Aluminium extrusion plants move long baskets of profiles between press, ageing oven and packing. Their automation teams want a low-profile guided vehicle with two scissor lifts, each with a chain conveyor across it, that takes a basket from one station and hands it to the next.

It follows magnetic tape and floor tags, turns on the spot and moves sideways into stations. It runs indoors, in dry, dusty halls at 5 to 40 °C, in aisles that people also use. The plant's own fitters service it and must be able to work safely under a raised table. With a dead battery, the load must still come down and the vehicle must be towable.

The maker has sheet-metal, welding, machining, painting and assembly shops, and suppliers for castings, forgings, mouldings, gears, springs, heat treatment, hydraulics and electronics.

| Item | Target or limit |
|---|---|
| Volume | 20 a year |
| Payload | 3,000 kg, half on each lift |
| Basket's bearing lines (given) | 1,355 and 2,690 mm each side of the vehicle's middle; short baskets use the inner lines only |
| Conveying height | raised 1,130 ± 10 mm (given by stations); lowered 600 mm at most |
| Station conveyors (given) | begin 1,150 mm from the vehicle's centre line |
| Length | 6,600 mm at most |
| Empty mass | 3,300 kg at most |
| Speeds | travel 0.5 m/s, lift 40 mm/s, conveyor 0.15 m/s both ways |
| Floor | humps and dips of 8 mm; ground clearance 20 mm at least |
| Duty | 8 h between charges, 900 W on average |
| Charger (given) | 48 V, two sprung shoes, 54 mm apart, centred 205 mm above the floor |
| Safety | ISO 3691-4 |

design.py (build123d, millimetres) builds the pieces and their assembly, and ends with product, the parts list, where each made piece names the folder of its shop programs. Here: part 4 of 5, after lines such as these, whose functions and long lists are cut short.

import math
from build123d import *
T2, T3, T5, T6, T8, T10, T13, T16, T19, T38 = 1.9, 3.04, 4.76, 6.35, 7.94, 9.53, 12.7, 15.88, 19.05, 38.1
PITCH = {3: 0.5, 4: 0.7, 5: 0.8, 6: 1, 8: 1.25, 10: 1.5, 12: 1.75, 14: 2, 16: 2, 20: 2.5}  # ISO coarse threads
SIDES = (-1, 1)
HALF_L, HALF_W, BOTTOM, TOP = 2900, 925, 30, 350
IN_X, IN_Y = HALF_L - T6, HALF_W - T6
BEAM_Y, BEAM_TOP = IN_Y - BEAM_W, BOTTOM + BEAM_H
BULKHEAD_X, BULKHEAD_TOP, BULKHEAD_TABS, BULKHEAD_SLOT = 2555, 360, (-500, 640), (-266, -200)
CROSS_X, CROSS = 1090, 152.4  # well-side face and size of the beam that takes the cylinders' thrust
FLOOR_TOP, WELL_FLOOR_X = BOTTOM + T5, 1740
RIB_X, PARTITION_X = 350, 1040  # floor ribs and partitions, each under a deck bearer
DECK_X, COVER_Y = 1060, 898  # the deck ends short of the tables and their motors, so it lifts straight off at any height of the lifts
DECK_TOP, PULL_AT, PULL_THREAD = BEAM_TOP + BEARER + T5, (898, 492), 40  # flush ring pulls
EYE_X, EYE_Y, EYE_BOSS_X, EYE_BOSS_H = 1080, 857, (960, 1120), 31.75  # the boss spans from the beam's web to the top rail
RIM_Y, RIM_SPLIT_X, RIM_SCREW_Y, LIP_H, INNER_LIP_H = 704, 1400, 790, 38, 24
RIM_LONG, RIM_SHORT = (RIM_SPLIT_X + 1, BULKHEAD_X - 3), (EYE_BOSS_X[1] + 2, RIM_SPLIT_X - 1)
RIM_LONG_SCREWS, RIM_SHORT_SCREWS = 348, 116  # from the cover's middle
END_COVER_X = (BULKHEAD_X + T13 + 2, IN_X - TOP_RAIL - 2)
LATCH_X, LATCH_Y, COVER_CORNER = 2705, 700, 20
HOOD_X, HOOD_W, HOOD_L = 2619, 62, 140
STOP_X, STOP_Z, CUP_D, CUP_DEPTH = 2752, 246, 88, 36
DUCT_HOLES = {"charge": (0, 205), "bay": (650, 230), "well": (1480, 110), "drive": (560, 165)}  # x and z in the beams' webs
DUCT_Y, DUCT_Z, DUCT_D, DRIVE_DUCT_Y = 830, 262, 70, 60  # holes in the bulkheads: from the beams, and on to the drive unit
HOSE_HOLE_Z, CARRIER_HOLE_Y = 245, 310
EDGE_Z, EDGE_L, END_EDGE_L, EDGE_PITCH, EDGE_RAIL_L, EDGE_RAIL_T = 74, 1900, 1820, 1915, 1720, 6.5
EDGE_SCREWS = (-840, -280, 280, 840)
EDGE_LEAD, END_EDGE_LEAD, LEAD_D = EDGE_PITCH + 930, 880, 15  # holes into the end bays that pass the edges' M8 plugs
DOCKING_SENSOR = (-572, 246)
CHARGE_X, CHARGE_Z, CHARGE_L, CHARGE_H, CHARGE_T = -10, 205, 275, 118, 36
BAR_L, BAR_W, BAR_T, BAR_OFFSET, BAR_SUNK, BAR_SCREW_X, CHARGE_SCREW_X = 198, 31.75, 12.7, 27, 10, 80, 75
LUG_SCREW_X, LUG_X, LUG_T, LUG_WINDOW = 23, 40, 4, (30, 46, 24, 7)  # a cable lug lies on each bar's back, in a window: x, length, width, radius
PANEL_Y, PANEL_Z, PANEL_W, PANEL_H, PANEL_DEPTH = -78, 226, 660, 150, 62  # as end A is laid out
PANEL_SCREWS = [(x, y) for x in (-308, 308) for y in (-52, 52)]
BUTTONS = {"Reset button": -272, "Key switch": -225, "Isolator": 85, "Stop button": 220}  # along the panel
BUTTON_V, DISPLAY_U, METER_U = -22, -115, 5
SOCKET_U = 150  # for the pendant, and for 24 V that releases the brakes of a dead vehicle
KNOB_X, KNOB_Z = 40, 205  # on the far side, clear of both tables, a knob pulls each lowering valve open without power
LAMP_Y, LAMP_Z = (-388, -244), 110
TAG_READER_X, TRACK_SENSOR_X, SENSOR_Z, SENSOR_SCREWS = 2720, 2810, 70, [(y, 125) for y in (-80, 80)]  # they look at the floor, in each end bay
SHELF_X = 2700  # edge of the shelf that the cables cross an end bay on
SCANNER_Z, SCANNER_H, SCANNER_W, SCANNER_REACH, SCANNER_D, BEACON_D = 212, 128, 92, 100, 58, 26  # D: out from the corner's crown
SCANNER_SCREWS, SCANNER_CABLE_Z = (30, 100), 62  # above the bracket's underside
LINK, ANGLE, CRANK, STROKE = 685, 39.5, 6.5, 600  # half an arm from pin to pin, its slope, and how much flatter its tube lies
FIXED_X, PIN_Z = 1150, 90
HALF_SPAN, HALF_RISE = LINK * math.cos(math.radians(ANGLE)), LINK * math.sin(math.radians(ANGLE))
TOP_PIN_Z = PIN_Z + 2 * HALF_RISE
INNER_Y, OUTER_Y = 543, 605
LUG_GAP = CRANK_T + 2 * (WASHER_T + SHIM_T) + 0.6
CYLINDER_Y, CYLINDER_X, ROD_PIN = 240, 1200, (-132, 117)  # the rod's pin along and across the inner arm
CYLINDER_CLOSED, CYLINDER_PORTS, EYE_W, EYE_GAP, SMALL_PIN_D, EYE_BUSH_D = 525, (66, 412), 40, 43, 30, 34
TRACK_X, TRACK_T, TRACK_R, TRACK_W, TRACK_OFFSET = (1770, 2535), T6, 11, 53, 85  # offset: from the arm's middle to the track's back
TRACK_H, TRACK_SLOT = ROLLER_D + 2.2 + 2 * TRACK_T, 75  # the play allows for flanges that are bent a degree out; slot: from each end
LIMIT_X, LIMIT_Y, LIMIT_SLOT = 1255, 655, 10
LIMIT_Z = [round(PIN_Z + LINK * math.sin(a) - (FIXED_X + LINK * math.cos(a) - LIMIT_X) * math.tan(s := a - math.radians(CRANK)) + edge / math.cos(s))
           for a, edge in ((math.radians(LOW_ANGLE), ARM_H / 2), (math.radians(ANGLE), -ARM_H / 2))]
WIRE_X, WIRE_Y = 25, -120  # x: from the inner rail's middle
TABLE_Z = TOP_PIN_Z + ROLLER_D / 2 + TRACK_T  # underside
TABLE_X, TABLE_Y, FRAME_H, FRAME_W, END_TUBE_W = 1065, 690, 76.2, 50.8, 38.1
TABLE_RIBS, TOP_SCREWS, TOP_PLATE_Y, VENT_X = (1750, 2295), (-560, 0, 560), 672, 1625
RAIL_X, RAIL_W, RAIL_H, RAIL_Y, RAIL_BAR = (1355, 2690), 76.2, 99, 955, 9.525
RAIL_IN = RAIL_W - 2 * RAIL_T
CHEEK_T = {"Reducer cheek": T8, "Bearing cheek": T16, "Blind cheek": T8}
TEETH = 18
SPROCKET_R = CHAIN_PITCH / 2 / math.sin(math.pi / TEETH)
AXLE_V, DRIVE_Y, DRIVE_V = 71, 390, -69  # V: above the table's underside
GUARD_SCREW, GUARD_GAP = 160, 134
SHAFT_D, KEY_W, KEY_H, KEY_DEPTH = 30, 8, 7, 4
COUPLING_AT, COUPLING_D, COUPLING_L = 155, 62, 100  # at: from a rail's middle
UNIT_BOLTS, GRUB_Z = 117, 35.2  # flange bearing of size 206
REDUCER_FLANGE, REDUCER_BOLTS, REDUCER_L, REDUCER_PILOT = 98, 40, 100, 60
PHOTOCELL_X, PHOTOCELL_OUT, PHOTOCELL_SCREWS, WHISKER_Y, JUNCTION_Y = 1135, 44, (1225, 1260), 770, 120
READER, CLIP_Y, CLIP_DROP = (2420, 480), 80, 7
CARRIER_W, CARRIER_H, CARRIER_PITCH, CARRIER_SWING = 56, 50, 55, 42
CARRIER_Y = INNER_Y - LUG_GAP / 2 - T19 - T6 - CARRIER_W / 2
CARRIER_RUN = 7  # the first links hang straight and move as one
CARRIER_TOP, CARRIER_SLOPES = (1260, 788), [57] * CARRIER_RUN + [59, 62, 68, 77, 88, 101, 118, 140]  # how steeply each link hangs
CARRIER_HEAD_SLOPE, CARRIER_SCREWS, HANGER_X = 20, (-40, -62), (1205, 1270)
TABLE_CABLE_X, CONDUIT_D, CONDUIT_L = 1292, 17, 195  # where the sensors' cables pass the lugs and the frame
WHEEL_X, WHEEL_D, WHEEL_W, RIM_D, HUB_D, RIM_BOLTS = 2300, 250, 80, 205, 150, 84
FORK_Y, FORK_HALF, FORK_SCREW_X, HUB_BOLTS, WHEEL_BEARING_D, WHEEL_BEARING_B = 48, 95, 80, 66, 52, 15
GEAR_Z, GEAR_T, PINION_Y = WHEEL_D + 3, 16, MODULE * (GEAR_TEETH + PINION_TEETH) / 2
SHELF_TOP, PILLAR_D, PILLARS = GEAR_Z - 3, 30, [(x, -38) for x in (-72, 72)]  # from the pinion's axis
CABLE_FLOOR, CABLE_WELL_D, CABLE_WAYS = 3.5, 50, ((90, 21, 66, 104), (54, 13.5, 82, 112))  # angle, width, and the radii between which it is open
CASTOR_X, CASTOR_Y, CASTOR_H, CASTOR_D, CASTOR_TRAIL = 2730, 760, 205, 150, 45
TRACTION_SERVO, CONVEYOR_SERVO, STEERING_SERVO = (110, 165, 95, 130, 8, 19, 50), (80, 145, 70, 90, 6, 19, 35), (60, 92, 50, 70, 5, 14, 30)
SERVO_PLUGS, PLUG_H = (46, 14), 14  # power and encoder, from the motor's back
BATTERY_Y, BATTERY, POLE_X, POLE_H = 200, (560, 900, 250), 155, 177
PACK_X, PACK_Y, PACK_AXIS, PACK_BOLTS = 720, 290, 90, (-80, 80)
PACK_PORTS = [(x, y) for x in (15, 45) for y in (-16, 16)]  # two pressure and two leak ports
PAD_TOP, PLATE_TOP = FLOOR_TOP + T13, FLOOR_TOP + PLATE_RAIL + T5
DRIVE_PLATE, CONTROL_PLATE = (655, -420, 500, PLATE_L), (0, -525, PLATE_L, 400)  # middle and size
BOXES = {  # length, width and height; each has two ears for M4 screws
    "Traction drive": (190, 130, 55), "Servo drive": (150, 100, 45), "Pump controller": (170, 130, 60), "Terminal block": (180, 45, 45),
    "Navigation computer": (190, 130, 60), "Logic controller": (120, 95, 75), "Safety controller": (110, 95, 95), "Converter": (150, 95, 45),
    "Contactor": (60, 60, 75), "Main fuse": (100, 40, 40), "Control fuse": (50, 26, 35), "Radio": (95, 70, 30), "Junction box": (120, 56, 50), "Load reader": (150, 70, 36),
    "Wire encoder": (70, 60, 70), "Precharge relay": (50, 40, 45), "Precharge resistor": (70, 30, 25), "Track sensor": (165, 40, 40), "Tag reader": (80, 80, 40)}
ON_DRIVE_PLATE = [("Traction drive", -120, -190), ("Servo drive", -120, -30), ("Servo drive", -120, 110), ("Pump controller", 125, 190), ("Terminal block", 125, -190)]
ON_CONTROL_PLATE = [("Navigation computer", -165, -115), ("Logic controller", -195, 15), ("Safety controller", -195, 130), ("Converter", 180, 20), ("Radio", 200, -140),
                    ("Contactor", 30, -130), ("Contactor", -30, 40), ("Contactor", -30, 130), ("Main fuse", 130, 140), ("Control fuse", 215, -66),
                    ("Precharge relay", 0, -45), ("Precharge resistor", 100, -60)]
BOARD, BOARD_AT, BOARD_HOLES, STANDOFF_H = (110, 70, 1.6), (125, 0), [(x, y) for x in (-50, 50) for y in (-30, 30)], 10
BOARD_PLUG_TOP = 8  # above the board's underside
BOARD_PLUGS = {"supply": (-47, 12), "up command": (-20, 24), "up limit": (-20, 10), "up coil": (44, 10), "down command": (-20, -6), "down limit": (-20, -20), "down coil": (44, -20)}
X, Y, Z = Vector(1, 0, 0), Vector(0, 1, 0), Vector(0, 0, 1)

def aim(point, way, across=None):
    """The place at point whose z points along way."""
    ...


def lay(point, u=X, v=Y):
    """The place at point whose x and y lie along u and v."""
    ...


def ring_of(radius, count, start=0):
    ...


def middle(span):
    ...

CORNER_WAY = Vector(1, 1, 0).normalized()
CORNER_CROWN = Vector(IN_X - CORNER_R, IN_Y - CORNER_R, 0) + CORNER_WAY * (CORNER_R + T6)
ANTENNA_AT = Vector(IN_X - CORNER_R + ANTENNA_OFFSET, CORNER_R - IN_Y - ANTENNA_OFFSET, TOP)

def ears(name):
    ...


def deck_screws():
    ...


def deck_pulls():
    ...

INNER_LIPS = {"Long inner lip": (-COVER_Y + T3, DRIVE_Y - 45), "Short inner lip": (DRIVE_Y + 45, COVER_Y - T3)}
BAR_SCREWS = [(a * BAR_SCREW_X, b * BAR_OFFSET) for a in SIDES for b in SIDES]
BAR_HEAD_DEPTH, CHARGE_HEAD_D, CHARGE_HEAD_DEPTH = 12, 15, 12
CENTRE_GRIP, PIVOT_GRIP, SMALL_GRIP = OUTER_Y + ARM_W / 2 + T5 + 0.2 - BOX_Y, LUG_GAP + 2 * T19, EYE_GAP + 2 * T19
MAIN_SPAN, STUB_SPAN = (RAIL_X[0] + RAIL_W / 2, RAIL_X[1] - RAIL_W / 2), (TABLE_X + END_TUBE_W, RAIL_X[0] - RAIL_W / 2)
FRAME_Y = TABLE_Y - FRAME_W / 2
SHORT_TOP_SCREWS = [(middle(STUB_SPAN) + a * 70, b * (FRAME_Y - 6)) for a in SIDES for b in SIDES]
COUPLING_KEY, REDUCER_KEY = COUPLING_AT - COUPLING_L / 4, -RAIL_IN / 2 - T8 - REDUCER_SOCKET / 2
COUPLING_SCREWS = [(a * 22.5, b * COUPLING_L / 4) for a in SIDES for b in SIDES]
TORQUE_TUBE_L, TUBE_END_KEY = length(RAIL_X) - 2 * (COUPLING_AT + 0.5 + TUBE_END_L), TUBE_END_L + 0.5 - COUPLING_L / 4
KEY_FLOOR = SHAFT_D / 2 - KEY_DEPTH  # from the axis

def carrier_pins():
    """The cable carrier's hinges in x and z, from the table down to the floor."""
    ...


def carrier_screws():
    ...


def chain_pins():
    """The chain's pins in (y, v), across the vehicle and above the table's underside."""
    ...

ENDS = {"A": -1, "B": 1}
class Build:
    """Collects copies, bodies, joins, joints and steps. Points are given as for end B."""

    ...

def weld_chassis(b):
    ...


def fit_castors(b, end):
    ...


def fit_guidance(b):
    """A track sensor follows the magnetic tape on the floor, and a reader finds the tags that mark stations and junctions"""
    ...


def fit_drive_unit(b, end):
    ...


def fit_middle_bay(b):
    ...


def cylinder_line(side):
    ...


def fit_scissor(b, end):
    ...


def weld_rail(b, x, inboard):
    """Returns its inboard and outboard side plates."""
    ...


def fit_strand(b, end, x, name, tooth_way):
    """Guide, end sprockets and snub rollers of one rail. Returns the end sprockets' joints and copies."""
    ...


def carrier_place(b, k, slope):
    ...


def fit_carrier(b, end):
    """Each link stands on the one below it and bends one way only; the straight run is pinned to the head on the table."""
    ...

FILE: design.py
def fit_table(b, end):
    e, far, table, top = b.end, Y * b.end, f"table {end}", TABLE_Z + FRAME_H
    pins, mid = chain_pins(), TABLE_Z + FRAME_H / 2

    def tooth_way(y, v):
        """The tooth gap that points most nearly up, on the sprocket at y and v."""
        way = min((p - Vector(y, v) for p in pins), key=lambda d: abs(d.length - SPROCKET_R))
        angle = (math.atan2(way.Y, way.X) - math.pi / 2 + math.pi / TEETH) % (2 * math.pi / TEETH) + math.pi / 2 - math.pi / TEETH
        return far * math.cos(angle) + Z * math.sin(angle)
    outer, b.body = b.aside(), table
    (inboard, inner), (outboard, _) = [weld_rail(b, x, x == RAIL_X[0]) for x in RAIL_X]
    tubes = b.put("Table side tube", [lay((middle(MAIN_SPAN), s * FRAME_Y, mid), X, Y * s) for s in SIDES], weld=[inner, outboard])
    ribs = b.put("Table rib", [lay((x, 0, top - FRAME_W / 2), Y, -X) for x in TABLE_RIBS], weld=tubes)
    stubs = b.put("Table stub tube", [lay((middle(STUB_SPAN), s * FRAME_Y, mid), X, Y * s) for s in SIDES], weld=inboard)
    end_tube = b.put("Table end tube", lay((TABLE_X + END_TUBE_W / 2, 0, mid), Y, -X), -X * 100, weld=stubs)
    for s, tube in zip(SIDES, tubes):
        b.put("End tube cap", lay((TABLE_X + END_TUBE_W / 2, s * (TABLE_Y - T3 / 2), mid), X, Z), Y * s * 30, weld=end_tube)
        lugs = b.put("Table lug", [lay((FIXED_X, s * (INNER_Y + k * (LUG_GAP + T19) / 2), TOP_PIN_Z), X, Z) for k in SIDES], Z * 200, weld=[end_tube, inboard])
        b.put("Roller track", lay((middle(TRACK_X), s * (OUTER_Y + TRACK_OFFSET), TABLE_Z - TRACK_H / 2), Y * s, Z), -Z * 100, weld=tube)
        if s == e:
            b.stops.append({"joint": f"lift {end}", "at": -STROKE, "between": [lugs[0], f"Rest bracket-{1 + (s > 0) + 2 * (e > 0)}"]})
            b.put("Carrier hanger", lay(far * (CARRIER_Y + (CARRIER_W + T6) / 2), X, Z), -far * 30, weld=lugs[0])
    for s, stub in zip(SIDES, stubs):
        b.put("Conduit", aim((TABLE_CABLE_X, s * TABLE_Y, mid), Y * -s), Y * s * 200, snap=stub)
    b.put("Carrier head", carrier_place(b, 0, CARRIER_HEAD_SLOPE), -far * 30)
    b.screws("Cap", 6, 10, [Vector(p.X, 0, p.Y) + far * (CARRIER_Y + CARRIER_W / 2 - 4.1) for p in carrier_screws()], -far)
    idlers = [fit_strand(b, end, x, name, tooth_way) for x, name in zip(RAIL_X, ("inner", "outer"))]

    key, axis = tooth_way(DRIVE_Y, DRIVE_V), far * DRIVE_Y + Z * (TABLE_Z + DRIVE_V)
    shaft = b.joint(f"conveyor {end}", table, axis + X * middle(RAIL_X), X * e)
    wheels = [b.put("Drive sprocket", aim(axis + X * x, way, key), -Z * 180, shaft) for x, way in zip(RAIL_X, (X, -X))]

    def stub(name, x, way, keys, moves):
        bench = b.aside()
        copy = b.put(name, aim(axis + X * x, way, key), body=shaft)
        b.put("Shaft key", [aim(axis + X * x + way * z + key * KEY_FLOOR, way, key) for z in keys], key * 20, shaft)
        b.bring(bench, f"{name} {end}", moves)
        b.screws("Set", 6, 12, [axis + X * x + way * 23 - key * (SHAFT_D / 2 + 12)], -key, shaft)
        return copy

    def bearing(x, way, moves):
        face = axis + X * x + way * (RAIL_IN / 2 + CHEEK_T["Bearing cheek"])
        b.unit([("Flange bearing", aim(face, way)), ("Flange bearing ring", aim(face, way, -Z), shaft)], moves)
        b.screws("Hex", 14, 30, [face + way * 14 + Y * s * UNIT_BOLTS / 2 for s in SIDES], way)
        return face + way * GRUB_Z - Z * (SHAFT_D / 2 + 6)
    idle = stub("Idle stub", RAIL_X[1], -X, [0], -X * 100)
    grubs = [bearing(RAIL_X[1], -X, -X * 130), bearing(RAIL_X[0], X, -Z * 200)]
    driven = stub("Driven stub", RAIL_X[0], X, [0, REDUCER_KEY], -X * 260)
    b.screws("Set", 6, 6, grubs, -Z, shaft)
    bench = b.aside()
    tube, ends = b.put("Torque tube", aim(axis + X * middle(RAIL_X), X, key), body=shaft), []
    for way in (-X, X):
        at = aim(axis + X * middle(RAIL_X) + way * TORQUE_TUBE_L / 2, way, key)
        ends.append(b.put("Tube end", at, way * 30, shaft, weld=tube))
        b.put("Shaft key", at * Pos(KEY_FLOOR, 0, TUBE_END_KEY), key * 20, shaft)
    b.bring(bench, f"torque tube {end}", -Z * 200)
    for x, way, pair in zip(RAIL_X, (X, -X), zip((driven, idle), ends)):
        b.put("Shaft key", aim(axis + X * x + way * COUPLING_KEY + key * KEY_FLOOR, way, key), key * 20, shaft)
        at = aim(axis + X * x + way * COUPLING_AT, way, key)
        b.put("Coupling half", at, [key * 25, Y * 80], shaft, clamp=pair)
        b.put("Coupling cap", at, -key * 60, shaft)
        b.screws("Cap", 8, 25, [(at * Pos(-10, y, z)).position for y, z in COUPLING_SCREWS], -key, shaft)
    face = axis + X * (RAIL_X[0] - RAIL_IN / 2 - T8)
    _, sun, hollow = b.unit([("Conveyor reducer", aim(face, X)), ("Conveyor reducer input", aim(face, X, -Z), f"{shaft} rotor"), ("Conveyor reducer output", aim(face, X, key), shaft)], -X * 60)
    for s in SIDES:
        b.screws("Cap", 8, 20, [face + Vector(-10, s * REDUCER_BOLTS, k * REDUCER_BOLTS) for k in SIDES], -X, then=[Y * s * 40])
    motor = b.motor("Conveyor", CONVEYOR_SERVO, aim(face - X * REDUCER_L, X, -Z), shaft, 100 * e, sun, hollow)
    b.drives.append({"joint": shaft, "by": motor, "rated": 160, "peak": 300, "speed": 157, "brake": True})
    for x, wheel, pair in zip(RAIL_X, wheels, idlers):
        b.step([chain := b.copy("Conveyor chain", lay((x, 0, TABLE_Z), far, Z))], Z, in_place="threaded")
        b.couples += [{"follows": idler, "drive": shaft, "between": [copy, wheel], "belt": chain} for idler, copy in pair]
        b.put("Chain guard", lay(Vector(x, 0, TABLE_Z) + far * DRIVE_Y, Y, Z), -Z * 180)
        b.screws("Cap", 6, 8, [Vector(x, 0, TABLE_Z - T2) + far * (DRIVE_Y + s * GUARD_SCREW) for s in SIDES], -Z)
    b.put("Wire eye", aim(Vector(RAIL_X[0] + WIRE_X, 0, TABLE_Z) + far * WIRE_Y, -Z, Y), -Z * 30)
    b.box("Junction box", aim(Vector(STUB_SPAN[1], 0, TABLE_Z + 38) + far * JUNCTION_Y, -X), -X * 30)
    for s in SIDES:
        switch = Vector(STUB_SPAN[1], s * WHISKER_Y, TABLE_Z + 60)
        b.put("Whisker switch", lay(switch, -Y, Z), -X * 30)
        b.screws("Cap", 4, 20, [switch + Vector(-16, k * 10, 0) for k in SIDES], -X)
        bench, eye = b.aside(), Vector(PHOTOCELL_X, s * (TABLE_Y + PHOTOCELL_OUT), mid)
        b.put("Photocell bracket", lay((0, s * TABLE_Y, mid), X, Y * s))
        b.put("Photocell", aim(eye, Y * s), Y * s * 40)
        b.put("Sensor nut", aim(eye - Y * s * T3, Y * -s), Y * -s * 40)
        b.bring(bench, f"photocell {end} {s}", Y * s * 60)
        b.screws("Cap", 5, 8, [(x, s * (TABLE_Y + T3), mid) for x in PHOTOCELL_SCREWS], Y * s)
    tilt = math.radians(1.5)  # the table is tilted so far while its tracks slide onto the rollers
    turn = {"at": b.xyz((FIXED_X + 2 * HALF_SPAN, 0, TOP_PIN_Z)), "axis": b.xyz(Y), "angle": math.degrees(tilt)}
    b.bring(outer, table, [Vector(math.cos(tilt), 0, -math.sin(tilt)) * 480, Z * 400], turn=turn)
    for s in SIDES:
        head, out = Vector(FIXED_X, s * INNER_Y, TOP_PIN_Z), Y * s
        b.kept_pin("Pivot pin", head + out * PIVOT_GRIP / 2, out, PIVOT_GRIP, Z)
        b.track_stops(s * (OUTER_Y + TRACK_OFFSET), TABLE_Z - TRACK_H / 2, s)
    b.put("Reader table top" if e > 0 else "Table top", Pos(0, 0, top + T3 / 2), Z * 100)
    b.put("Short table top", Pos(0, 0, top + T3 / 2), Z * 100)
    b.screws("Button", 5, 8, [(x, y, top + T3) for x, y in [(x, y) for x in TABLE_RIBS for y in TOP_SCREWS] + SHORT_TOP_SCREWS])
    if e > 0:
        b.box("Load reader", Pos(*READER, top + T3), long=12)
        b.put("Lock nut M4", [aim((READER[0] + x, READER[1], top), -Z) for x in ears("Load reader")], -Z * 15)
        for x, rib in zip(TABLE_RIBS, ribs):
            b.put("Cable clip", Pos(x, CLIP_Y, top - FRAME_W), -Z * 220, glue=rib)
    b.body = "chassis"


def fit_button(b, name, face, way, t):
    b.put(name, aim(face, way), way * 40) if name != "Isolator" else b.unit([(name, aim(face, way)), ("Isolator handle", aim(face, way))], way * 40)
    b.put("Contact block", aim(face - way * t, -way), -way * 15)


def fit_outside(b, end):
    e, foot, across = b.end, CORNER_CROWN + Z * SCANNER_Z, CORNER_WAY.cross(Z)
    for s in SIDES:
        fit_button(b, "Stop button", Vector(STOP_X, s * (HALF_W - CUP_DEPTH), STOP_Z), Y * s, 3)
    bench = b.aside()
    tray = b.put("Scanner tray", lay(foot, CORNER_WAY, Z))
    b.put("Weld nut", aim(foot + Z * SCANNER_SCREWS[0] + CORNER_WAY * T3, CORNER_WAY), CORNER_WAY * 10, weld=tray)
    b.put("Scanner cheek", [lay(foot + across * s * (SCANNER_W + T3) / 2, CORNER_WAY, Z) for s in SIDES], Z * 150, weld=tray)
    at = aim(foot + CORNER_WAY * SCANNER_D + Z * T3, Z, CORNER_WAY)
    b.unit([("Scanner", at), ("Scanner window", at)], Z * 150)
    b.screws("Cap", 4, 10, [foot + CORNER_WAY * SCANNER_D + across * s * 20 for s in SIDES], -Z)
    b.bring(bench, f"scanner {end}", CORNER_WAY * 80)
    bench = b.aside()
    hood = b.put("Scanner hood", lay(foot + Z * SCANNER_H, CORNER_WAY, Z))
    b.put("Weld nut", aim(foot + Z * SCANNER_SCREWS[1] + CORNER_WAY * T3, CORNER_WAY), CORNER_WAY * 10, weld=hood)
    b.bring(bench, f"scanner hood {end}", Z * 100)
    b.screws("Cap", 6, 16, [foot + Z * v - CORNER_WAY * (T6 + 0.5) for v in SCANNER_SCREWS], -CORNER_WAY)
    b.put("Beacon", Pos(foot + CORNER_WAY * BEACON_D + Z * SCANNER_H), Z * 30)
    edges = [("End safety edge", Vector(HALF_L, 0, EDGE_Z), X), ("Side safety edge", Vector(0, HALF_W, EDGE_Z), Y)]
    for name, at, out in edges + [("Side safety edge", Vector(EDGE_PITCH, s * HALF_W, EDGE_Z), Y * s) for s in SIDES]:
        rail = b.put("Edge rail", lay(at, Z.cross(out), Z), out * 50)
        b.screws("Sunk", 5, 12, [at + Z.cross(out) * s + out * EDGE_RAIL_T for s in EDGE_SCREWS], out)
        b.put(name, lay(at, Z.cross(out), Z), out * 50, snap=rail)
    if e < 0:
        face, bench = Vector(IN_X - PANEL_DEPTH + T3, PANEL_Y, PANEL_Z), b.aside()
        b.put("Operator panel", lay(face - X * T3 / 2, Y, Z))
        for name, u in BUTTONS.items():
            fit_button(b, name, face + Vector(0, u, BUTTON_V), X, T3)
        b.put("Battery meter", aim(face + Vector(0, METER_U, BUTTON_V), X), X * 60)
        b.put("Meter nut", aim(face + Vector(-T3, METER_U, BUTTON_V), -X), -X * 50)
        b.put("Service socket", aim(face + Vector(0, SOCKET_U, BUTTON_V), X), X * 50)
        b.put("Meter nut", aim(face + Vector(-T3, SOCKET_U, BUTTON_V), -X), -X * 35)
        b.put("Display", aim(face + Vector(0, DISPLAY_U, -8), X), X * 50)
        b.screws("Button", 4, 16, [face + Vector(6, DISPLAY_U + s * 66, -8) for s in SIDES], X)
        b.put("Lock nut M4", [aim(face + Vector(-T3, DISPLAY_U + s * 66, -8), -X) for s in SIDES], -X * 45)
        b.bring(bench, "operator panel", X * 200)
        b.screws("Button", 6, 12, [face + Vector(0, u, v) for u, v in PANEL_SCREWS], X)
        b.put("Photocell", aim((-DOCKING_SENSOR[0], HALF_W, DOCKING_SENSOR[1]), Y), Y * 40)
        b.put("Pilot lamp", [aim((HALF_L, y, LAMP_Z), X) for y in LAMP_Y], X * 30)
    else:
        back, bench = Vector(CHARGE_X, -HALF_W, CHARGE_Z), b.aside()
        block = b.put("Charging insulator", lay(back, X, Z))
        b.put("Charging bar", [lay(back + Vector(0, BAR_SUNK - CHARGE_T - BAR_T / 2, s * BAR_OFFSET), X * s, Z * s) for s in SIDES], -Y * 30)
        b.put("Bar sleeve", [aim(back + Vector(x, -BAR_HEAD_DEPTH, z), -Y) for x, z in BAR_SCREWS], Y * 30, press=block)
        b.put("Wall sleeve", [aim(back + Vector(s * CHARGE_SCREW_X, CHARGE_HEAD_DEPTH - CHARGE_T, 0), Y) for s in SIDES], -Y * 40, press=block)
        b.screws("Cap", 6, 20, [back + Vector(x, -BAR_HEAD_DEPTH, z) for x, z in BAR_SCREWS], Y)
        lugs = [back + Vector(s * LUG_SCREW_X, BAR_SUNK - CHARGE_T, s * BAR_OFFSET) for s in SIDES]
        b.put("Cable lug", [aim(lug, Y, X * s) for lug, s in zip(lugs, SIDES)], Y * 40)
        b.screws("Cap", 6, 10, [lug + Y * LUG_T for lug in lugs], Y)
        b.bring(bench, "charging plate", -Y * 60)
        b.screws("Cap", 6, 30, [back + Vector(s * CHARGE_SCREW_X, CHARGE_HEAD_DEPTH - CHARGE_T, 0) for s in SIDES], -Y)
        b.put("Lowering knob", [aim((s * KNOB_X, HALF_W, KNOB_Z), Y) for s in SIDES], Y * 40)


def fit_covers(b, end):
    far, z, lip = Y * b.end, BEAM_TOP + T3, BEAM_TOP + (T3 + LIP_H) / 2
    for s in SIDES:
        for name, span in (("Long rim cover", RIM_LONG), ("Short rim cover", RIM_SHORT)):
            b.put(name, lay((middle(span), 0, BEAM_TOP), Y * s, Z), [Z * 120, Y * s * 500])
    points = [(middle(RIM_LONG) + k * RIM_LONG_SCREWS, s * RIM_SCREW_Y, z) for k in SIDES for s in SIDES]
    b.screws("Button", 6, 10, points + [(middle(RIM_SHORT) - RIM_SHORT_SCREWS, s * RIM_SCREW_Y, z) for s in SIDES])
    bench = b.aside()
    cover = b.put("End cover", lay((0, 0, z - T3 / 2), X, far))
    b.put("Side lip", [lay((middle(END_COVER_X) - COVER_CORNER / 2, s * (COVER_Y - T3 / 2), lip), X, Z) for s in SIDES], weld=cover)
    b.put("Outer lip", lay((END_COVER_X[1] - T3 / 2, 0, lip), Y, Z), weld=cover)
    for name, span in INNER_LIPS.items():
        b.put(name, lay(Vector(END_COVER_X[0] + T3 / 2, 0, BEAM_TOP + (T3 + INNER_LIP_H) / 2) + far * middle(span), Y, Z), weld=cover)
    hood = b.put("Cover hood", lay((HOOD_X, 0, z), X, Z), weld=cover)
    b.put("Hood end", [lay((HOOD_X, s * (HOOD_L + T2) / 2, z), X, Z) for s in SIDES], weld=[hood, cover])
    b.bring(bench, f"end cover {end}", [Z * 160, X * 600])
    for s in SIDES:
        b.put("Cover latch", [Pos(x, s * y, z) for x, y in ((LATCH_X, LATCH_Y), (middle(RIM_SHORT) + RIM_SHORT_SCREWS, RIM_SCREW_Y))], [Z * 80, Y * s * 400])
    if b.end > 0:
        b.put("Antenna", Pos(ANTENNA_AT), Z * 30)
    b.put("Lifting eye", [Pos(EYE_X, s * EYE_Y, BEAM_TOP + EYE_BOSS_H) for s in SIDES], Z * 50)


def fit_deck(b):
    bench = b.aside()
    b.put("Deck", Pos(0, 0, DECK_TOP - T5 / 2))
    b.put("Ring pull", [Pos(x, y, DECK_TOP) for x, y in deck_pulls()], Z * 20)
    b.put("Pull nut", [aim((x, y, DECK_TOP - T5), -Z) for x, y in deck_pulls()], -Z * 20)
    b.bring(bench, "deck", Z * 1200)
    b.screws("Sunk", 5, 10, [(x, y, DECK_TOP) for x, y in deck_screws()])


# ---------------------------------------------------------------- cables and hoses
# In a route, _ keeps the value of the point before.

_, PLUS, WIRE = None, "red rubber", "grey rubber"
DRIVE_BOXES = ("traction", "steering", "conveyor", "pump", "block")
CONTROL_BOXES = ("computer", "logic", "safety", "converter", "radio", "charging contactor", "second contactor", "first contactor", "fuse", "control fuse", "relay", "resistor")
SOCKETS = {key: (Vector(spot[0] + x, spot[1] + y, PLATE_TOP + BOXES[name][2]), BOXES[name][0] / 4)
           for spot, keys, boxes in ((DRIVE_PLATE, DRIVE_BOXES, ON_DRIVE_PLATE), (CONTROL_PLATE, CONTROL_BOXES, ON_CONTROL_PLATE)) for key, (name, x, y) in zip(keys, boxes)}
POLE_Y, POLE_Z = BATTERY_Y - BATTERY[1] / 2 - 18, PAD_TOP + POLE_H


def socket(box, side, x=0, y=0):
    """A point on a box's first (-1) or second (1) socket."""
    at, reach = SOCKETS[box]
    return at + Vector(side * reach + x, y, 0)


def board_plug(name):
    x, y = BOARD_PLUGS[name]
    return Vector(DRIVE_PLATE[0] + BOARD_AT[0] + x, DRIVE_PLATE[1] + BOARD_AT[1] + y, PLATE_TOP + STANDOFF_H + BOARD_PLUG_TOP)


def rise(point, z):
    return [point, (_, _, z)]


def drop(point):
    return [(point.X, point.Y, _), point]


def arch(b, d, start, end, z, finish="black rubber"):
    b.cable(d, *rise(start, z), *drop(end), finish=finish)


def into_duct(side, lane, hole="bay"):
    """Through one of the middle bay's grommets into a side beam. lane: the offsets in the grommet, and y in the beam."""
    (x, z), (u, v, y) = DUCT_HOLES[hole], lane
    return [(x + u, side * (BEAM_Y - 70), z + v), (_, side * y, _)]


def out_of_duct(side, hole, lane):
    (x, z), (u, v, _y) = DUCT_HOLES[hole], lane
    return [(x - u, _, z + v), (_, side * (BEAM_Y - 40), _)]


def lay_supply(b):
    """Battery, fuse, contactors, precharge, charging and the 24 V rail."""
    b.end, minus = 1, Vector(-POLE_X, POLE_Y, POLE_Z)
    b.cable(12, (POLE_X, POLE_Y, POLE_Z), *drop(socket("fuse", 1)), finish=PLUS)
    arch(b, 12, socket("fuse", -1, -9), socket("first contactor", 1), 175, PLUS)
    arch(b, 12, socket("first contactor", -1), socket("second contactor", -1), 175, PLUS)
    arch(b, 10, socket("charging contactor", 1), socket("fuse", -1, 3, -6), 165, PLUS)
    for s, finish, on in ((1, PLUS, [(_, -720, _), *drop(socket("charging contactor", -1))]),
                          (-1, "black rubber", [(_, -720, _), (-100, -560, _), (minus.X + 6, -350, POLE_Z - 6), (_, POLE_Y, _)])):
        b.cable(10, (CHARGE_X + s * LUG_X, -HALF_W - 2, CHARGE_Z + s * BAR_OFFSET), (_, -895, _), (s * 9, -800, CHARGE_Z + s * 7), *on, finish=finish)
    arch(b, 4, socket("second contactor", -1, 5, -9), socket("relay", -1, 0, 5), 150, PLUS)
    arch(b, 4, socket("relay", 1), socket("resistor", -1), 125, PLUS)
    arch(b, 4, socket("resistor", 1), socket("second contactor", 1, 5, -10), 158, PLUS)
    arch(b, 4, socket("safety", 1, 16, -3), socket("relay", -1, 0, -5), 178, WIRE)
    arch(b, 5, socket("fuse", -1, 11, 6), socket("control fuse", 1), 142, PLUS)
    arch(b, 5, socket("control fuse", -1), socket("converter", -1, -8), 130, PLUS)
    b.cable(4, (-7, POLE_Y, POLE_Z - 6), (_, -322, _), *drop(socket("safety", 1, 10, -7)), finish="yellow rubber")  # the isolator's pair, on from the safety controller's terminals
    b.cable(5, minus + Vector(9, 0, 6), (_, -300, _), (60, _, _), *drop(socket("converter", -1, 8)))
    for k, box in enumerate(("safety", "logic", "computer", "radio")):
        arch(b, 6, socket("converter", 1, 12 * k - 18), socket(box, 1, 10, 6), 188 + 7 * k, WIRE)
    for box, x in (("first contactor", -6), ("second contactor", 0)):
        arch(b, 4, socket("safety", 1, x, 7), socket(box, -1, -7, 9), 168, WIRE)
    arch(b, 4, socket("logic", 1, 16, -7), socket("charging contactor", -1, -7, 9), 150, WIRE)
    arch(b, 5, socket("computer", 1, -10), socket("radio", -1), 165, "blue rubber")
    arch(b, 5, socket("computer", -1), socket("logic", -1, -15, -7), 150, "blue rubber")
    arch(b, 5, socket("logic", 1, -14, 7), socket("safety", 1, -14, -7), 170, "blue rubber")
    b.cable(5, (0, POLE_Y, POLE_Z), (_, -335, _), *drop(socket("logic", 1, -5, 7)), finish="blue rubber")
    b.cable(4, (DOCKING_SENSOR[0], 26 - HALF_W, DOCKING_SENSOR[1]), (_, -865, _), (16 - DUCT_HOLES["bay"][0], -800, DUCT_HOLES["bay"][1] - 6), (_, -700, _),
            *drop(socket("logic", -1, -15, 7)), finish=WIRE)
    for s in SIDES:  # pull cables from the knobs to the lowering valves
        valve = Vector(s * (PACK_X - 49), s * PACK_Y, KNOB_Z)
        b.cable(5, (s * KNOB_X, HALF_W - 24, KNOB_Z), (_, 870, _), (s * 9, 810, _), (_, 700, _), (s * 470, _, _), (_, valve.Y, _), valve)

def lay_cables(b, end):
    e, table, swing, steering = b.end, f"table {end}", f"suspension {end}", f"steering {end}"
    near = -e  # the side beam beside the control plate carries the signals

    def control(box, side, x, y, z, across=False):
        """Up from a socket of the control plate; across: on round the battery to this end's drives."""
        at = socket(box, side, x, y + 3 * e)
        return rise(Vector(e * at.X, e * at.Y, at.Z), z) + [(340 + x, 320, _)] * (across and e < 0)

    # Power to the drives
    b.cable(12, *control("second contactor", 1, 0, 3 * e, 240, True), *drop(socket("block", -1, 14)), finish=PLUS)
    b.cable(12, (-e * POLE_X - 2, e * POLE_Y, POLE_Z + 6 * e), (_, -e * 320, _), (420, _, _), *drop(socket("block", -1, -14)))
    for k, (box, d) in enumerate((("traction", 16), ("steering", 9), ("conveyor", 11), ("pump", 18))):
        arch(b, d, socket("block", 1, (-22, -9, 2, 19)[k]), socket(box, -1, 12), (176, 140, 152, 178)[k])
    for s, finish in zip(SIDES, ("black rubber", PLUS)):
        arch(b, 10, socket("pump", 1, s * 14), Vector(PACK_X + s * 14, PACK_Y - 200, PAD_TOP + PACK_AXIS + 85), 260, finish)

    # Bus, safe torque off and the lift board
    b.cable(6, *control("logic", -1, 14, 0, 272, True), *drop(socket("traction", -1, -22, -5)), finish="blue rubber")
    b.cable(5, *control("safety", -1, 13, 0, 280, True), *drop(socket("traction", -1, -12, -7)), finish="yellow rubber")
    for first, second in (("traction", "steering"), ("steering", "conveyor"), ("conveyor", "pump")):
        arch(b, 6, socket(first, -1, -4, 7), socket(second, -1, -16, -5), 140, "blue rubber")
        arch(b, 5, socket(first, -1, -22, 7), socket(second, -1, -22, -2), 132, "yellow rubber")
    b.cable(5, *control("safety", -1, -8, 3, 264, True), *drop(socket("traction", 1, 26, 8)), finish=WIRE)  # the brake's release, on from the service socket
    b.cable(5, *control("safety", -1, 6, 0, 287, True), *drop(board_plug("supply")), finish="yellow rubber")
    for k, name in enumerate(("up command", "down command")):
        b.cable(4, *control("logic", -1, 6 - 6 * k, 0, 294 + 5 * k, True), *drop(board_plug(name)), finish=WIRE)
    arch(b, 4, board_plug("up coil"), socket("pump", -1, -6, 7), 132, WIRE)
    arch(b, 5, board_plug("down coil"), Vector(PACK_X - 30, PACK_Y, PAD_TOP + PACK_AXIS + 90), 280, WIRE)
    for k, (z, name) in enumerate(zip(LIMIT_Z, ("down limit", "up limit"))):
        lane = (15 - 5 * k, 5 * k, 800)
        route = [*rise(board_plug(name), DUCT_HOLES["bay"][1] + lane[1]), *[(560 + 6 * k, -300, _), (_, 600, _)] * (near > 0), *into_duct(near, lane), *out_of_duct(near, "well", lane)]
        b.cable(4, *route, (LIMIT_X, _, z), (_, near * (LIMIT_Y - T5 / 2 + 30), _), finish=WIRE)
    encoder = Vector(RAIL_X[0] + WIRE_X, e * WIRE_Y, FLOOR_TOP + BOXES["Wire encoder"][2])
    b.cable(5, *rise(socket("pump", -1, -24, 6), HOSE_HOLE_Z + 16), (930, 0, _), (1180, _, _), *drop(encoder - X * 17), finish="blue rubber")
    b.cable(1, encoder - Z * 6, table, (_, _, TABLE_Z - 27.5), finish="steel")

    # Hoses: pressure to each cylinder's foot, and a leak line from its head
    for s, side in zip(SIDES, ("left", "right")):
        foot, _head, way = cylinder_line(s)
        (pressure, leak), barrel = [foot + way * x for x in CYLINDER_PORTS], f"cylinder {end} {side}"
        for d, port, z, tail in ((14, PACK_PORTS[2 + (s > 0)], -8, [barrel, (pressure.X, s * 40, pressure.Z), (_, s * (CYLINDER_Y - 100.5), _)]),
                                 (9, PACK_PORTS[s > 0], 8, [barrel, foot + way * 200 - Y * s * 170, leak - Y * s * 140, (_, s * (CYLINDER_Y - 82.5), _)])):
            start = Vector(PACK_X + port[0], PACK_Y + port[1], PAD_TOP + PACK_AXIS + 50)
            b.cable(d, *rise(start, HOSE_HOLE_Z + z), (880 + 14 * s, s * 9, _), (1120, _, _), *tail)

    # Drive unit: along the beam, over the end bay's shelf and back through the bulkhead, so that nothing crosses the scissor's way
    def to_drive_unit(k, at, side, u):
        """side: which of the two holes beside the middle; u: the place in it."""
        lane = (*((-7, 0), (0, 0), (7, 0), (-4, -8), (4, -8), (-5, 9), (5, 9))[k], DUCT_Y + 7 * (3 - k))
        return [*rise(at, DUCT_HOLES["drive"][1] + lane[1]), *into_duct(-1, lane, "drive"), (BULKHEAD_X - 100, _, DUCT_Z - 8), (BULKHEAD_X + 90 - 7.5 * k, _, _),
                (_, -745, CASTOR_H + T16 + 5), (_, side * DRIVE_DUCT_Y - 90, _), (_, side * DRIVE_DUCT_Y + u, DUCT_Z)]
    motor_y, motor_z = FORK_Y + T16 + TRACTION_SERVO[1], (WHEEL_D + TRACTION_SERVO[0]) / 2 + PLUG_H
    floor, slant = GEAR_Z + CABLE_FLOOR, X.rotate(Axis.Z, CABLE_WAYS[1][0])
    for k, d in enumerate((6.5, 6.5, 6.5, 5, 6)):  # three phases, brake and encoder; they lie loose, and wind round one another as the wheel is steered
        if k < 3:
            x, y = WHEEL_X + 6.6 * (k - 1), -14
            tail = [(_, _, floor + 3.4), (_, 77, _), (_, 107, GEAR_Z - 18), *drop(Vector(x, motor_y - SERVO_PLUGS[0] - 3, motor_z))]
        else:
            x, y, lane = WHEEL_X + 3.2 * (7 - 2 * k), -5, Vector(WHEEL_X, 0, floor + 10) + slant.cross(Z) * 3.2 * (7 - 2 * k)
            plug = Vector(WHEEL_X, motor_y - SERVO_PLUGS[k - 3] + 7 * (k == 3), motor_z)
            tail = [(_, _, lane.Z), lane + slant * 38, lane + slant * 74 - Z * 6, lane + slant * 90 - Z * 6, lane + slant * 112 - Z * 26, (plug.X + 50, plug.Y, GEAR_Z - 22), *drop(plug)]
        b.cable(d, *to_drive_unit(k, socket("traction", 1, 8 * k - 20), 1, (14, 7, 0, -7, -14)[k]), (BULKHEAD_X - 60, _, _), swing, (WHEEL_X + 165, 40 - 7 * k, 350 - 2 * k), (WHEEL_X + 60, y, _), (x, _, _),
                steering, *tail, finish="orange rubber")
    for k, d in enumerate((8, 6)):
        z = SHELF_TOP - T16 - REDUCER_L - STEERING_SERVO[1] + SERVO_PLUGS[k]
        b.cable(d, *to_drive_unit(5 + k, socket("steering", 1, 14 * k), -1, 5 - 10 * k), (BULKHEAD_X - 70 + 12 * k, _, _), swing, (WHEEL_X + 110 + 12 * k, -PINION_Y, z + 70), (_, _, z),
                (WHEEL_X + STEERING_SERVO[0] / 2 + PLUG_H, _, _), finish="orange rubber")

    # Up the cable carrier to the conveyor's motor and the junction box
    pins = carrier_pins()
    head = pins[0] + Vector(-45, 0).rotate(Axis.Z, -CARRIER_HEAD_SLOPE)

    def carried(lane):
        y, links = e * (CARRIER_Y + lane), []
        for k in reversed(range(len(CARRIER_SLOPES))):
            at = (pins[k] + pins[k + 1]) / 2 if k else pins[1]
            links += [f"carrier {end} {max(k + 1, CARRIER_RUN)}", (at.X, y, at.Y)]
        return [(PARTITION_X - 90, e * (CARRIER_HOLE_Y + lane), HOSE_HOLE_Z), (CROSS_X + 30, _, _), (_, _, FLOOR_TOP + 15), (1290, y, _), (pins[-1].X - 45, _, FLOOR_TOP + 20), *links, table, (head.X, y, head.Y)]
    for k, (d, lane) in enumerate(((13, -11), (6, 11))):
        x = RAIL_X[0] - RAIL_IN / 2 - T8 - REDUCER_L - CONVEYOR_SERVO[1] + SERVO_PLUGS[k]
        plug = Vector(x, e * DRIVE_Y, TABLE_Z + DRIVE_V - CONVEYOR_SERVO[0] / 2 - PLUG_H)
        b.cable(d, *rise(socket("conveyor", 1, 14 * k), 288 - 16 * k), (820, e * (CARRIER_HOLE_Y + lane), _), *carried(lane), (head.X - 30, _, head.Y + 11), *drop(plug), finish="orange rubber")
    box = Vector(STUB_SPAN[1] - BOXES["Junction box"][2], e * JUNCTION_Y, TABLE_Z + 38)
    b.cable(8, *control("logic", 1, 3, -3, 304, True), (800, e * CARRIER_HOLE_Y, _), *carried(2), (head.X - 40, _, head.Y + 14), (_, _, box.Z), (_, box.Y + e * 42, _), (box.X, _, _), finish=WIRE)
    b.body = table
    for s in SIDES:
        for k, tail in enumerate(([(_, s * (TABLE_Y + 30), _), (STUB_SPAN[1] - 8, s * (WHISKER_Y - 30), TABLE_Z + 48), (_, s * (WHISKER_Y - 15), _)],
                                  [(_, s * (TABLE_Y + 14), _), (_, _, TABLE_Z - 2), (PHOTOCELL_X, s * (TABLE_Y + 3.5), _), (_, _, box.Z), (_, s * (TABLE_Y + PHOTOCELL_OUT - 26), _)])):
            b.cable(4, box + Vector(0, s * 22, 3 - 6 * k), (box.X - 22, _, _), (_, s * 380, _), (TABLE_CABLE_X, s * 450, _), *tail, finish=WIRE)
    if e > 0:
        b.cable(5, (box.X, CLIP_Y, box.Z), (box.X - 40, _, _), (_, _, TABLE_Z - 6), (RAIL_X[0] + 100, _, _), (RAIL_X[0] + 200, _, TABLE_Z + FRAME_H - FRAME_W - CLIP_DROP),
                (READER[0], _, _), (_, READER[1], _), (_, _, TABLE_Z + FRAME_H + T3), finish=WIRE)
    b.body = "chassis"

    # Along the side beam into the end bay
    def to_end_bay(k, box, side, x, to):
        """to: the y at which the cable leaves the bulkhead."""
        lane = (*((-13, 8), (-6, 14), (-5, 5), (3, 15), (-12, -6), (-2, -12), (3, -2), (7, -14), (13, -10))[k], DUCT_Y + 8 * (k % 5) - 14)
        over = [(BULKHEAD_X + 36 + 8 * k, _, _), (_, near * 745, CASTOR_H + T16 + 15), (_, to, _)] if to * near < 700 else [(BULKHEAD_X + 36, _, _)]
        return [*control(box, side, x, -3, DUCT_HOLES["bay"][1] + lane[1]), *into_duct(near, lane), (BULKHEAD_X - 100, _, DUCT_Z + 4 + 10 * (k // 5)), *over]
    block_y, crown = HALF_W - CUP_DEPTH - 47, CORNER_CROWN + Z * (SCANNER_Z + SCANNER_CABLE_Z)
    b.cable(5, *to_end_bay(0, "safety", -1, -2, near * 740), (STOP_X - 60, near * (block_y + 15), STOP_Z), (STOP_X - 15, _, _), finish="yellow rubber")
    b.cable(5, (STOP_X, block_y, STOP_Z), (_, 770, _), (SHELF_X - 20, 640, CASTOR_H + T16 + 3), (_, -640, _), (STOP_X, -770, STOP_Z), (_, -block_y, _), finish="yellow rubber")
    b.cable(5, *to_end_bay(1, "safety", -1, -8, 740), crown - CORNER_WAY * 140 - Z * 3, crown + CORNER_WAY * 6 - Z * 3, crown + CORNER_WAY * (SCANNER_D - 30) - Z * 16, finish="yellow rubber")
    b.cable(3, *to_end_bay(2, "logic", -1, -6, 740), crown - CORNER_WAY * 140 + Z * 4, crown + CORNER_WAY * 16 + Z * 4, (_, _, crown.Z + 28),
            crown + CORNER_WAY * BEACON_D + Z * 45, (_, _, SCANNER_Z + SCANNER_H - 7), finish=WIRE)
    if e > 0:
        b.cable(5, *to_end_bay(3, "radio", 1, 0, -740), (STOP_X + 50, -810, 285), (ANTENNA_AT.X, ANTENNA_AT.Y, _), ANTENNA_AT - Z * 16)
    b.cable(6, *to_end_bay(6, "computer", -1, 14 * e, near * 70), (TAG_READER_X - 5, 0, _), (_, _, SENSOR_Z), finish="blue rubber")
    arch(b, 6, Vector(TAG_READER_X + 5, 0, SENSOR_Z), Vector(TRACK_SENSOR_X, 0, SENSOR_Z), SENSOR_Z + 40, "blue rubber")

    # The eight safety edges lie in series in one loop. Along a side they are plugged end to end, outside the wall; round a corner, inside the open end bay.
    for s in SIDES:
        wall = s * HALF_W
        b.cable(4, (EDGE_L / 2, wall + s * 10, EDGE_Z), (EDGE_PITCH - EDGE_L / 2, _, _), finish="yellow rubber")
        if e > 0 or s < 0:
            b.cable(4, (EDGE_LEAD, wall + s * EDGE_RAIL_T, EDGE_Z), (_, s * END_EDGE_LEAD, _), (HALF_L + EDGE_RAIL_T, _, _), finish="yellow rubber")
    if e < 0:
        for k, tail in enumerate(([(EDGE_LEAD, 890, _), (_, _, EDGE_Z), (_, HALF_W + EDGE_RAIL_T, _)], [(EDGE_LEAD + 20, END_EDGE_LEAD, _), (_, _, EDGE_Z), (HALF_L + EDGE_RAIL_T, _, _)])):
            b.cable(4, *to_end_bay(7 + k, "safety", -1, -14 + 5 * k, 900), (_, 900, DUCT_Z), (BULKHEAD_X + 90, 910, 190 - 6 * k), (EDGE_LEAD - 30, _, _), *tail, finish="yellow rubber")
        back = IN_X - PANEL_DEPTH
        blocks = {name: Vector(back - 44, PANEL_Y + u, PANEL_Z + BUTTON_V) for name, u in {**BUTTONS, "Battery meter": METER_U}.items()}
        display = Vector(back + T3 - 36, PANEL_Y + DISPLAY_U, PANEL_Z - 8)
        b.cable(8, *to_end_bay(4, "safety", 1, 2, 300), (_, blocks["Stop button"].Y + 6, _), (back - 125, _, _), (back - 85, _, blocks["Stop button"].Z), (back - 44, _, _), finish="yellow rubber")
        b.cable(8, *to_end_bay(5, "logic", 1, -12, 0), (_, display.Y, _), (display.X, _, display.Z + 20), finish=WIRE)
        b.cable(6, *to_end_bay(3, "safety", 1, 8, 200), (_, PANEL_Y + SOCKET_U, _), (back - 90, _, _), (back - 60, _, PANEL_Z + BUTTON_V), (back + T3 - 30, _, _), finish=WIRE)
        chain = [blocks[name] for name in ("Stop button", "Isolator", "Key switch", "Reset button")]
        for a, c in [(a - Y * 7, c + Y * 7) for a, c in zip(chain, chain[1:])] + [(display + Y * 40, blocks["Battery meter"] - Z * 4)]:
            b.cable(4, a, (back - 70, _, _), (_, c.Y, c.Z), c, finish=WIRE)
        for k, y in enumerate(LAMP_Y):
            b.cable(3, display - Y * (40 - 20 * k), (back - 80, _, _), (_, y, LAMP_Z), (HALF_L - 14, _, _), finish=WIRE)


def lay_out():
    b = Build()
    weld_chassis(b)
    for end, b.end in ENDS.items():
        fit_castors(b, end)
        fit_guidance(b)
        fit_drive_unit(b, end)
    fit_middle_bay(b)
    for stage in (fit_outside, fit_scissor, fit_table, fit_carrier, fit_covers, lay_cables):
        for end, b.end in ENDS.items():
            stage(b, end)
    lay_supply(b)
    fit_deck(b)
    return b


# ---------------------------------------------------------------- the pieces

PALE, YELLOW, DARK, RED, ZINC = "#c3ccc3 paint", "#e9c62f paint", "#3c3d42 paint", "#d2452f paint", "zinc steel"
S355, S235, ALLOY, C45 = "structural steel S355", "mild steel S235", "alloy steel 42CrMo4", "steel C45"
SHEET_ALUMINIUM = "aluminium 5052-H32"
MADE = [  # material, finish, pieces
    (S355, PALE, "End wall, Panel end wall, Side wall, Charging side wall, Side beam, Cross beam, Floor rib, Deck bearer, End bearer, Side top rail, End top rail, Corner cap, Antenna cap, Bay floor, Well floor, Partition, Bulkhead, "
                 "Bulkhead web, Sill, Sill gusset, Castor seat, Tow bar, Cover ledge, Eye boss, Pivot lug, Cylinder lug, Swing lug, Rest bracket, Plate rail, Battery rail, Pack pad, Limit post, Stop cup, Arm tube, Arm crank, Arm sleeve, Pin boss, Cross tube, Cross tube end, Rod lug, "
                 "Table side tube, Table stub tube, Table end tube, End tube cap, Table rib, Table lug, Rail side, Switch rail side, Rail top, Rail tie, Long return strip, Short return strip, Jack block, Carrier hanger, "
                 "Swing plate, Swing cheek, Swing boss, Spring tube, Spring cap, Stop post, Steering shelf, Motor fork, Bearing fork"),
    (S235, PALE, "Panel tray, Panel cheek, Cable shelf"),
    (S235, "#8f958c paint", "Pendant holder, Holder bottom"),
    (S235, "#c9ccd2 paint", "Operator panel"),
    (SHEET_ALUMINIUM, YELLOW, "Deck"),
    (SHEET_ALUMINIUM, "aluminium", "Sensor bracket"),
    (S235, YELLOW, "Long rim cover, Short rim cover, End cover, Outer lip, Side lip, Long inner lip, Short inner lip, Cover hood, Hood end, Scanner cheek, Scanner tray, Scanner hood, "
                   "Table top, Reader table top, Short table top, Take-up plate, Photocell bracket"),
    (S355, DARK, "Roller track, Service chock"),
    (S355, YELLOW, "Track stop"),
    (S235, RED, "Blind cheek, Bearing cheek, Reducer cheek, Chain guard"),
    (S235, ZINC, "Keeper, Clamp plate, Drive plate, Control plate, Torque tube, Tube end, Shelf pillar, Spring seat, Spring spigot"),
    (ALLOY, "steel", "Centre pin, Pivot pin, Eye pin, Roller axle, Roller"),
    (C45, "blackened steel", "Sprocket axle, Snub pin, Snub roller, Idle stub, Driven stub, Steering gear, Steering pinion, Wheel rim, Stub axle"),
    ("spring steel", "blackened steel", "Wheel spring"),
    ("aluminium 6063-T6", "aluminium", "Edge rail"),
    ("copper", "#e6b595 copper", "Charging bar"),
    ("HDPE", "#2aa878 plastic", "Chain guide, Charging insulator"),
    ("FR4", "green plastic", "Lift board")]


def tapped(points, d, depth, way=-Z, male=False, pitch=None):
    return [{"male": male, "d": d, "pitch": pitch or PITCH[d], "from": list(Vector(p)), "to": list(Vector(p) + way * depth)} for p in points]


def stud(d, long, pitch=None):
    return tapped([(0, 0, 0)], d, long, male=True, pitch=pitch)


def bought(what, material, finish, grams, threads=None, **words):
    return {"bought": what, "material": material, "finish": finish, "grams": grams, **({"threads": threads} if threads else {}), **words}


def motor_threads(size):
    return tapped([(x, y, -REDUCER_L) for x, y in ring_of(size[3] / 2, 4, 45)], size[4], 14, Z)
